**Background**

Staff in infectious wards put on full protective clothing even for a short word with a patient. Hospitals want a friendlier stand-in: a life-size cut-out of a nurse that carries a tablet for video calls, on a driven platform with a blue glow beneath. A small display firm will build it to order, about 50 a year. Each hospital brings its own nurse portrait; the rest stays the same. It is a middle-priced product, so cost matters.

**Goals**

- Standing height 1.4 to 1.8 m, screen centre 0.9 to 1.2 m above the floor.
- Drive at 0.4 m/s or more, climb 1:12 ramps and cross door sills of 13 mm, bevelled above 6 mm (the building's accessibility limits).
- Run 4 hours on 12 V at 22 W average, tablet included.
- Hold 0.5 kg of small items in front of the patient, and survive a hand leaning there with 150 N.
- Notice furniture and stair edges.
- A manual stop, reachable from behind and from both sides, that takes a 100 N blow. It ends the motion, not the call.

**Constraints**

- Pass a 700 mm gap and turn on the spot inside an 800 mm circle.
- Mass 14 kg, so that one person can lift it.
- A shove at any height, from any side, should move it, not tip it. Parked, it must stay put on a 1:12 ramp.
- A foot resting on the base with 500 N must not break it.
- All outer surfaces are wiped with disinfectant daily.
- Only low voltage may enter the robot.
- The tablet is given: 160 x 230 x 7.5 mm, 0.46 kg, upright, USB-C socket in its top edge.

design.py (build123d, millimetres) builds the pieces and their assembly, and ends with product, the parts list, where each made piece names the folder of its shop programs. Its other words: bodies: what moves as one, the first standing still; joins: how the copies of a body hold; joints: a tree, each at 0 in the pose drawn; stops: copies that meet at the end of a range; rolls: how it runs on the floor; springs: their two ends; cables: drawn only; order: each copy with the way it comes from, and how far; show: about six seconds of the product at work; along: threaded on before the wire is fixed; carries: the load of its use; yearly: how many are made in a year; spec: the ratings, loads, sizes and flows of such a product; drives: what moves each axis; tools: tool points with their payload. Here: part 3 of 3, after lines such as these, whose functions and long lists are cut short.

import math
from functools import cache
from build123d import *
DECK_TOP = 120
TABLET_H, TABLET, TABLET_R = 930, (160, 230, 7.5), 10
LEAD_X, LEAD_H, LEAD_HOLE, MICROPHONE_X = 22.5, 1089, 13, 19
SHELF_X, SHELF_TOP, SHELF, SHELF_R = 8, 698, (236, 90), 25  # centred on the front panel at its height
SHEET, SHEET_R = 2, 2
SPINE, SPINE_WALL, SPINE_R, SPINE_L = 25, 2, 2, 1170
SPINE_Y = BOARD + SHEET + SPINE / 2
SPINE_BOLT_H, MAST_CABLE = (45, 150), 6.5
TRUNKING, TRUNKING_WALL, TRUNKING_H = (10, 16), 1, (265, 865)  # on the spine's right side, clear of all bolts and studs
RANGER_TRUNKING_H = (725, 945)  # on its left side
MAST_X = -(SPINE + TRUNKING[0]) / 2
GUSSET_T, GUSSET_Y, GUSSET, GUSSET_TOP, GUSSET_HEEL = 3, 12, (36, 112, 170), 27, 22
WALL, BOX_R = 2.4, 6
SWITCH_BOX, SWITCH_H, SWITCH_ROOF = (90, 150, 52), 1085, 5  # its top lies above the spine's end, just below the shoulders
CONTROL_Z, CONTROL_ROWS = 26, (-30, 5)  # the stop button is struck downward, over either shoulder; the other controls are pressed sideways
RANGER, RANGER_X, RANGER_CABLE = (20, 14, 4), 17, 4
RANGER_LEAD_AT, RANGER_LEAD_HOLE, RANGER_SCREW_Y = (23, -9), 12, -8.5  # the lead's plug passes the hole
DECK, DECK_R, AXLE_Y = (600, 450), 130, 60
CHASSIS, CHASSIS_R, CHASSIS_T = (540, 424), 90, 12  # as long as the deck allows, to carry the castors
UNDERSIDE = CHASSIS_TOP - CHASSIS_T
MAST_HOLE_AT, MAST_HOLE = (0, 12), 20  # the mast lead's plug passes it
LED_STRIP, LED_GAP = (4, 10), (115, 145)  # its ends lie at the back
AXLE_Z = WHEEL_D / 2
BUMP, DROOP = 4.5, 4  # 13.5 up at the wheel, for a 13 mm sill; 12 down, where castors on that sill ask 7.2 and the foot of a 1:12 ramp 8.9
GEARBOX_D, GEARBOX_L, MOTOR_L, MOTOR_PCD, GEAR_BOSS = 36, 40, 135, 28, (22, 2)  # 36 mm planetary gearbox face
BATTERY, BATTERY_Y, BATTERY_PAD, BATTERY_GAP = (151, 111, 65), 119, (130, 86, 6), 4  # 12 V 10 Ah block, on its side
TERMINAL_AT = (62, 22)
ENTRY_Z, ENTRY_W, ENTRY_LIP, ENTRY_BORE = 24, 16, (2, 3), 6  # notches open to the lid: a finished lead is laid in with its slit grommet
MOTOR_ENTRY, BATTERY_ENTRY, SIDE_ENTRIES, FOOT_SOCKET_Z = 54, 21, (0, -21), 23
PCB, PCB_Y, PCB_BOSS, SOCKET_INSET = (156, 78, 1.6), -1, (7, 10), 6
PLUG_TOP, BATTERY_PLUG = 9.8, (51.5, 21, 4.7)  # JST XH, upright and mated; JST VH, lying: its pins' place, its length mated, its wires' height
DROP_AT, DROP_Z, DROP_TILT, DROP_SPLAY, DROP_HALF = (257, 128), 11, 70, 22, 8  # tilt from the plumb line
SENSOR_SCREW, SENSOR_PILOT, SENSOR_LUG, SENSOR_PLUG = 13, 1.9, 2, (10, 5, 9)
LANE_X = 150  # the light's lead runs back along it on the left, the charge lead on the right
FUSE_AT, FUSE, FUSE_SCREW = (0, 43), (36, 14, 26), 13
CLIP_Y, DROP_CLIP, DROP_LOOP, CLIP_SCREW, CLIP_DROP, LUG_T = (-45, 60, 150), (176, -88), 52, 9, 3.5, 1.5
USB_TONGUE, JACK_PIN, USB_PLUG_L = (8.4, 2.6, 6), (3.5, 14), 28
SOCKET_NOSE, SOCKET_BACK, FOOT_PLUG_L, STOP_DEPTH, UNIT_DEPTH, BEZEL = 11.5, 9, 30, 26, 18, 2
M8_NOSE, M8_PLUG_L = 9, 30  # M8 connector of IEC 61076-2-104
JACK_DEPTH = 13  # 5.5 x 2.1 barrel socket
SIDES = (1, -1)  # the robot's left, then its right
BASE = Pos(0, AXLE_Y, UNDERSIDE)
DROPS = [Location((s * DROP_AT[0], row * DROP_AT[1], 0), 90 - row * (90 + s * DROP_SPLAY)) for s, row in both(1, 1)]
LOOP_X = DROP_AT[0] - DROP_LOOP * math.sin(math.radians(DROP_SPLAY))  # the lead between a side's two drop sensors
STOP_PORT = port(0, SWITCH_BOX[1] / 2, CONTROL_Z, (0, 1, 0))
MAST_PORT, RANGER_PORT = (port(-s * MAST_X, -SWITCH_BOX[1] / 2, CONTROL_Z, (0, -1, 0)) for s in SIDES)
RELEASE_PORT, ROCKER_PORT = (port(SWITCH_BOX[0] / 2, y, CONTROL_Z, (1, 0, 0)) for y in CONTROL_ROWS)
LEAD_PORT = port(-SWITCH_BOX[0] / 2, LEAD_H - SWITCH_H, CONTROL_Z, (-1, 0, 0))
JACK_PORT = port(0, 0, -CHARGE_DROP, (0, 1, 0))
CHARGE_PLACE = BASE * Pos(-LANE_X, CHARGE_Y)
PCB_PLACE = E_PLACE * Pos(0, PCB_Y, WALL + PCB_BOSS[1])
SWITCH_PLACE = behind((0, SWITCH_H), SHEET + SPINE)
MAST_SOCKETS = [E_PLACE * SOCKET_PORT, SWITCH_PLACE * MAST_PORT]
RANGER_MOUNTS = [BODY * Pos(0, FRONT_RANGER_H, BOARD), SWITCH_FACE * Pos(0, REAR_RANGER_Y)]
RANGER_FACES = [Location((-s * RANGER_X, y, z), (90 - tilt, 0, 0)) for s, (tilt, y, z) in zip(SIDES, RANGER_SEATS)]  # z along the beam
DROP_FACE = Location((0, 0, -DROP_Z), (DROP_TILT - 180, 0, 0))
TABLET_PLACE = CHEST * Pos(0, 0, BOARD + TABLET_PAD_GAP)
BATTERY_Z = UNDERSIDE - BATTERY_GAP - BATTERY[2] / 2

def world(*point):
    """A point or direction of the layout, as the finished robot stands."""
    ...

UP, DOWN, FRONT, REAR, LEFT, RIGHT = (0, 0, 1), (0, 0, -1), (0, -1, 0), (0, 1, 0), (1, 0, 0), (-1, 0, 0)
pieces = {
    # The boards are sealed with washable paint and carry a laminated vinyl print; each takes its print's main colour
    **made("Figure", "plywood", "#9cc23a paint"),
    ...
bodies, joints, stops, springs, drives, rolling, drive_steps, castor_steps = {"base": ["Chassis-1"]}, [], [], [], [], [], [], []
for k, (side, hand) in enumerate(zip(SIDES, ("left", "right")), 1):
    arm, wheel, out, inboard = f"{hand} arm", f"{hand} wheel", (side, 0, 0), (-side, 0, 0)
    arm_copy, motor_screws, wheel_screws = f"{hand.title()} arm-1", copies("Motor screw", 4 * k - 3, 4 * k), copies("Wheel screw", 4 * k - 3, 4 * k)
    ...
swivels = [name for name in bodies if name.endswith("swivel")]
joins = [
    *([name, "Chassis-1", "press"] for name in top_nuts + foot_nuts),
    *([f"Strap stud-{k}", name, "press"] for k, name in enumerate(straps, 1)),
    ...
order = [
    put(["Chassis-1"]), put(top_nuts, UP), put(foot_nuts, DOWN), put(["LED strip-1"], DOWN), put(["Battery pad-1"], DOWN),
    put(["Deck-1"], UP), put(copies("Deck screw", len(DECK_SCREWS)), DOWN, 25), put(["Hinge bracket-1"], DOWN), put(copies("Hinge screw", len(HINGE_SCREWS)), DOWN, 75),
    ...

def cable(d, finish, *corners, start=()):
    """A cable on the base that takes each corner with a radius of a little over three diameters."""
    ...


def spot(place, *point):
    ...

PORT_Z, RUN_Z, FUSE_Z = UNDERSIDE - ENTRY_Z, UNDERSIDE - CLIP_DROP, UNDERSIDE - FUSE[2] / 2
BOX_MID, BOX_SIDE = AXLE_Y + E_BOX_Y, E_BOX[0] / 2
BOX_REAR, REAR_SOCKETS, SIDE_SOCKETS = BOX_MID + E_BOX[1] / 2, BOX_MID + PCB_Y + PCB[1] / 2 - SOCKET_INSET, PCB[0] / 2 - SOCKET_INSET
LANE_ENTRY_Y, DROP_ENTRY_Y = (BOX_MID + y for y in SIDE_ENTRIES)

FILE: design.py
BOARD_Z, INSIDE, CORE = spot(PCB_PLACE, 0, 0, PCB[2])[2], WALL + ENTRY_LIP[1], 1.3
MAST_Y, CONTROL_Y, LEAD_Z = AXLE_Y + MAST_HOLE_AT[1], SPINE_Y + SPINE / 2 + CONTROL_Z, DECK_TOP + LEAD_H
TERMINAL_Y, FUSE_Y = AXLE_Y + BATTERY_Y - BATTERY[1] / 2 - 5, AXLE_Y + FUSE_AT[1]
STRIP_Y, STRIP_Z, DROP_RUN_Y = AXLE_Y + (CHASSIS[1] + LED_STRIP[0]) / 2 + 0.5, UNDERSIDE + CHASSIS_T / 2, AXLE_Y - DROP_LOOP
GREY, RED, DARK = "grey rubber", "#c02018 rubber", "black rubber"


def cores(start, socket):
    start, socket = Vector(*start, PORT_Z), Vector(*socket, PORT_Z)
    way, arch = (socket - start).normalized(), Vector(0, 0, -6.5)
    corners = [start, start + way * 2.5, socket - way * 6.5 + arch, socket + arch, Vector(socket.X, socket.Y, BOARD_Z - PLUG_TOP)]
    return [cable(CORE, finish, *(corner + way.cross(Vector(UP)) * s * 0.7 for corner in corners)) for finish, s in zip((RED, DARK), SIDES)]


def side_lead(d, finish, side, y, *corners):
    """A lead from a socket at the board's side, out through its notch."""
    inside = (side * (BOX_SIDE - INSIDE), y)
    return [*cores(inside, (side * SIDE_SOCKETS, y)), cable(d, finish, (*inside, PORT_Z), (side * (BOX_SIDE + 12), y, PORT_Z), *corners)]


def motor_cables(side, arm):
    """It bows up from the encoder cap, near the pin, where the arm moves least."""
    x = side * MOTOR_ENTRY
    bow = [[arm, world(x, AXLE_Y, AXLE_Z + GEARBOX_D / 2 - 0.5), world(*UP)], ["base", world(x, AXLE_Y - 19, PORT_Z + 11), world(*FRONT)]]
    return [cable(5.5, GREY, (x, BOX_REAR + ENTRY_LIP[1], PORT_Z), (x, BOX_REAR - INSIDE, PORT_Z), start=bow), *cores((x, BOX_REAR - INSIDE), (x, REAR_SOCKETS))]


def drop_cables(side):
    """One lead to each side, where it forks to the front and the rear sensor."""
    x, fork = side * DROP_CLIP[0], (side * (LOOP_X - 24), DROP_RUN_Y, RUN_Z)
    leads = side_lead(4, GREY, side, DROP_ENTRY_Y, (side * LANE_X, DROP_ENTRY_Y, RUN_Z), (x, DROP_ENTRY_Y, RUN_Z), (x, DROP_RUN_Y, RUN_Z), fork)
    for mount in (BASE * place for place in DROPS if side * place.position.X > 0):
        if mount.position.Y > AXLE_Y:
            run = [(side * LOOP_X, DROP_RUN_Y, RUN_Z), spot(mount, 0, -DROP_LOOP, -CLIP_DROP)]
        else:
            run = [spot(mount, 0, (DROP_LOOP - DROP_AT[1]) / math.cos(math.radians(DROP_SPLAY)), -CLIP_DROP)]
        leads.append(cable(3, GREY, fork, *run, *(spot(mount * DROP_FACE, 0, 0, -SENSOR_PLUG[2] - more) for more in (4, 0))))
    return leads


def lane_lead(d, side, *end):
    """Back through the clips, over the motor."""
    x = side * LANE_X
    return side_lead(d, DARK, side, LANE_ENTRY_Y, (x - side * 18, LANE_ENTRY_Y, RUN_Z), (x, LANE_ENTRY_Y, RUN_Z), *end)


def battery_lead(finish, lane, *start):
    """Over the right arm, into the box's right side, and level into the lying plug."""
    (pins, plug, height), x, y = BATTERY_PLUG, -BOX_SIDE - 17 - lane, BOX_MID + BATTERY_ENTRY - lane
    return cable(2.8, finish, *start, (x, FUSE_Y + lane, FUSE_Z), (x, AXLE_Y - 30, FUSE_Z), (x, AXLE_Y - 58, PORT_Z), (x, y, PORT_Z),
                 (INSIDE + 3 - BOX_SIDE, y, PORT_Z), (-pins - plug - 3, y, BOARD_Z - height), (-pins - plug, y, BOARD_Z - height))


def ranger_tails(mount):
    """Inside the mount the lead's cores fork to the two plugs, as flat cable."""
    fork, tails = spot(mount, *RANGER_LEAD_AT, 0), []
    for face in RANGER_FACES:
        turn, plug = (spot(face, 0, 0, -SENSOR_PLUG[2] - more) for more in (2.5, 0))
        corners = [(*RANGER_LEAD_AT, 3.5), *[(turn[0], turn[1], 3.5)] * (face.position.X < 0), turn, plug]
        tails.append(cable(1, GREY, fork, *(spot(mount, *corner) for corner in corners)))
    return tails


def switch_wires(control, depth, *pins):
    """From the mast socket's pigtail to one control's terminals."""
    wires = []
    for finish, pin in zip((RED, DARK, GREY), pins):
        start, end = Vector(spot(MAST_SOCKETS[1], pin / 2, 0, -WALL - SOCKET_BACK)), Vector(spot(SWITCH_PLACE * control, 0, pin, -depth))
        turn = Vector(spot(SWITCH_PLACE * control, 0, pin, -depth - 8))
        wires.append(cable(1.5, finish, start, start + Vector(0, 0, 8), turn, end))
    return wires


# Rails
#   CHARGE 14.7 V, 2 A from an outside current-limited charger that floats at 13.8 V: socket at the back of the base, J8, 3 A resettable fuse F3,
#          the diode D7 and Q14 to BAT, which gets 0.3 V less. D7 blocks a reversed adapter and keeps the socket's pin dead. U7 opens Q14 at 14.8 V,
#          and an adapter of higher voltage stays cut off until it is unplugged. The socket's break contact (J8.3) blocks the drive
#   BAT    12 V, 8 A peak: battery, 10 A fuse, 1.5 mm2 pair to the side-entry header J1
#   FEED   12 V, 0.9 A: BAT through the 1.1 A resettable fuse F1 to J2.2; main switch and release button
#   ON     12 V, 0.5 A: FEED through the main switch (J2.3); it wakes the supervisor U8 and feeds the stop button
#   VM     12 V, 7.5 A peak: BAT through the power switch Q11, which U8 opens at 10.8 V and closes again above 11.9 V; under 0.5 mA is
#          drawn after that. Bridges, converter and light
#   STOP   12 V, 0.45 A: ON through the stop button (J2.4); the coil of relay K1 and the brakes, which the controller also cuts, by Q1
#   BRAKE  12 V, 0.4 A: STOP through Q13, or FEED while the release button is held (J2.5); without it, 17 N at the waist wheels the robot too
#   +5V    2.5 A of 3 from the step-down converter U1: tablet 2 A and rangers 0.25 A (J2.8-9, the mast lead), controller A1 and U2.
#          It is set to 5.3 V, so that the tablet's socket at the far end of the mast lead keeps USB's 4.75 to 5.5 V
#   +3V3   0.1 A from the regulator U2: encoders, drop sensors and pull-ups
# Plugs: the mast's has nine ways (J2.1 is empty) and a motor's eight; sockets of one size have one pin-out, so a swapped lead does no harm
# Loads
#   left motor, brake and encoder    H-bridge Q3-Q6 (12 A, limited to 2.9 by its shunt) and a pole of K1 (8 A), eight-core cable to J3
#   right motor, brake and encoder   H-bridge Q7-Q10 and K1's other pole, eight-core cable to J4
#     K1 is closed only while it drives. Stopped, off or flat, both motor circuits are open and the brakes are on; pushed, the motors feed nothing.
#     A wheel that draws its limit without turning has met something, and the controller stops
#   four rangers                     A1, on one I2C bus with an address each and the pull-ups R19 and R20: J2.6-7, the mast lead, four-core leads from the switch box
#   four drop sensors                A1; a four-core cable for each side to J5 and J6
#   LED strip, 0.35 A                resettable fuse F2, transistor Q2, two-core cable to J7
# Tablet 13 W, light 4 W, controller and sensors 2 W, and 15 W more for a fifth of the time while it drives: 22 W, of 100 Wh down to the cut-off
cables = [
    *motor_cables(1, "left arm"), *motor_cables(-1, "right arm"), *drop_cables(1), *drop_cables(-1),
    cable(2.8, RED, (TERMINAL_AT[0], TERMINAL_Y, BATTERY_Z + TERMINAL_AT[1]), (TERMINAL_AT[0], FUSE_Y, BATTERY_Z + TERMINAL_AT[1]), (FUSE[0] / 2, FUSE_Y, BATTERY_Z + TERMINAL_AT[1])),
    battery_lead(RED, 1.5, (-FUSE[0] / 2, FUSE_Y + 1.5, FUSE_Z)),
    battery_lead(DARK, -1.5, (TERMINAL_AT[0], TERMINAL_Y, BATTERY_Z - TERMINAL_AT[1]), (TERMINAL_AT[0], FUSE_Y - 1.5, BATTERY_Z - TERMINAL_AT[1]),
                 (-FUSE[0], FUSE_Y - 1.5, BATTERY_Z), (-TERMINAL_AT[0], FUSE_Y - 1.5, FUSE_Z)),
    *lane_lead(3.5, 1, (LANE_X, STRIP_Y, RUN_Z), (LANE_X - 16, STRIP_Y, RUN_Z), (LED_GAP[0] + 5, STRIP_Y, STRIP_Z), (LED_GAP[0], STRIP_Y, STRIP_Z)),
    *lane_lead(4, -1, (-LANE_X, AXLE_Y + CLIP_Y[-1] + 12, RUN_Z), *(spot(CHARGE_PLACE * JACK_PORT, 0, 0, -JACK_DEPTH - more) for more in (15, 0))),
    cable(CORE, GREY, spot(MAST_SOCKETS[0], 0, 0, -WALL - SOCKET_BACK), (0, REAR_SOCKETS + 4.5, UNDERSIDE - FOOT_SOCKET_Z), (0, REAR_SOCKETS + 4.5, BOARD_Z - 18),
          (7.5, REAR_SOCKETS, BOARD_Z - 18), (7.5, REAR_SOCKETS, BOARD_Z - PLUG_TOP)),
    # The mast lead, 8 x 0.5 mm2, with a plug at each end
    cable(MAST_CABLE, GREY, spot(MAST_SOCKETS[0], 0, 0, SOCKET_NOSE + 12), (0, MAST_Y, UNDERSIDE - FOOT_SOCKET_Z), (0, MAST_Y, DECK_TOP + GUSSET[2] - 30),
          (MAST_X, SPINE_Y + SPINE, DECK_TOP + GUSSET[2] + 15), (MAST_X, SPINE_Y, DECK_TOP + TRUNKING_H[0] - 25), (MAST_X, SPINE_Y, DECK_TOP + TRUNKING_H[1] + 15),
          spot(MAST_SOCKETS[1], 0, 0, SOCKET_NOSE + FOOT_PLUG_L + 15), spot(MAST_SOCKETS[1], 0, 0, SOCKET_NOSE + 12)),
    *switch_wires(STOP_PORT, STOP_DEPTH, -3, 3), *switch_wires(RELEASE_PORT, UNIT_DEPTH, -3, 3), *switch_wires(ROCKER_PORT, 17, -3.5, 3.5),
    *switch_wires(LEAD_PORT, UNIT_DEPTH, -2, 2), *switch_wires(RANGER_PORT, WALL + SOCKET_BACK, -2, 2, 0),
    # The rangers' leads: down the spine and through the panel to the front pair, and through the switch box's lid to the rear pair
    cable(RANGER_CABLE, GREY, *(spot(SWITCH_PLACE * RANGER_PORT, 0, 0, M8_NOSE + along) for along in (12, M8_PLUG_L + 10)),
          *((-MAST_X, SPINE_Y, DECK_TOP + h) for h in (RANGER_TRUNKING_H[1] + 10, RANGER_TRUNKING_H[0] - 5)),
          *(spot(RANGER_MOUNTS[0], *RANGER_LEAD_AT, z) for z in (-SPINE_Y - 6, 0))),
    cable(3, GREY, spot(MAST_SOCKETS[1], 0, 0, -WALL - SOCKET_BACK), *(spot(RANGER_MOUNTS[1], *RANGER_LEAD_AT, z) for z in (CONTROL_Z - SWITCH_BOX[2] - SHEET, 0))),
    *(tail for mount in RANGER_MOUNTS for tail in ranger_tails(mount)),
    cable(3.2, "white rubber", spot(SWITCH_PLACE * LEAD_PORT, 0, 0, BEZEL + USB_PLUG_L), (SWITCH_BOX[0], CONTROL_Y, LEAD_Z), (SWITCH_BOX[0], SPINE_Y, LEAD_Z), (LEAD_X, SPINE_Y, LEAD_Z),
          spot(TABLET_PLACE, LEAD_X, LEAD_H - TABLET_H, TABLET[2] / 2), spot(TABLET_PLACE, LEAD_X, TABLET[1] / 2 + USB_PLUG_L, TABLET[2] / 2)),
]

product = {
    "name": "Virtual nurse, a hospital telepresence robot",
    "yearly": 50,
    "pieces": pieces, "bodies": bodies, "joins": joins, "joints": joints, "stops": stops, "springs": springs, "drives": drives,
    "rolls": {"along": world(*FRONT), "wheels": rolling},
    "cables": cables, "order": order,
    "tools": [{"on": "Shelf-1", "at": world(SHELF_X, -SHELF[1] / 2, DECK_TOP + SHELF_TOP), "payload_kg": 0.5}],
    "carries": [{"on": ["Shelf-1"], "newtons": 5}],
    "show": [
        {"light": True, "seconds": 0.5},
        {"move": {"roll": 350}, "seconds": 1.4},
        {"move": {"left arm": BUMP, "right arm": BUMP}, "seconds": 0.4},
        {"move": {"left arm": 0, "right arm": 0}, "seconds": 0.4},
        {"move": {"roll": 600}, "seconds": 1.2},
        {"move": {name: 180 for name in swivels}, "seconds": 0.8},
        {"move": {"roll": 250}, "seconds": 1.6},
    ],
    "spec": {"grams": 14000, "volts": 12, "watts": 22, "run_hours": 4,
             "loads": [{"on": "Shelf-1", "newtons": 150, "way": world(*DOWN), "at": world(SHELF_X, 10 - SHELF[1], DECK_TOP + SHELF_TOP)},  # a hand that leans on it
                       {"on": "Stop button-1", "newtons": 100, "way": world(*DOWN)}]},  # a palm that strikes it
}
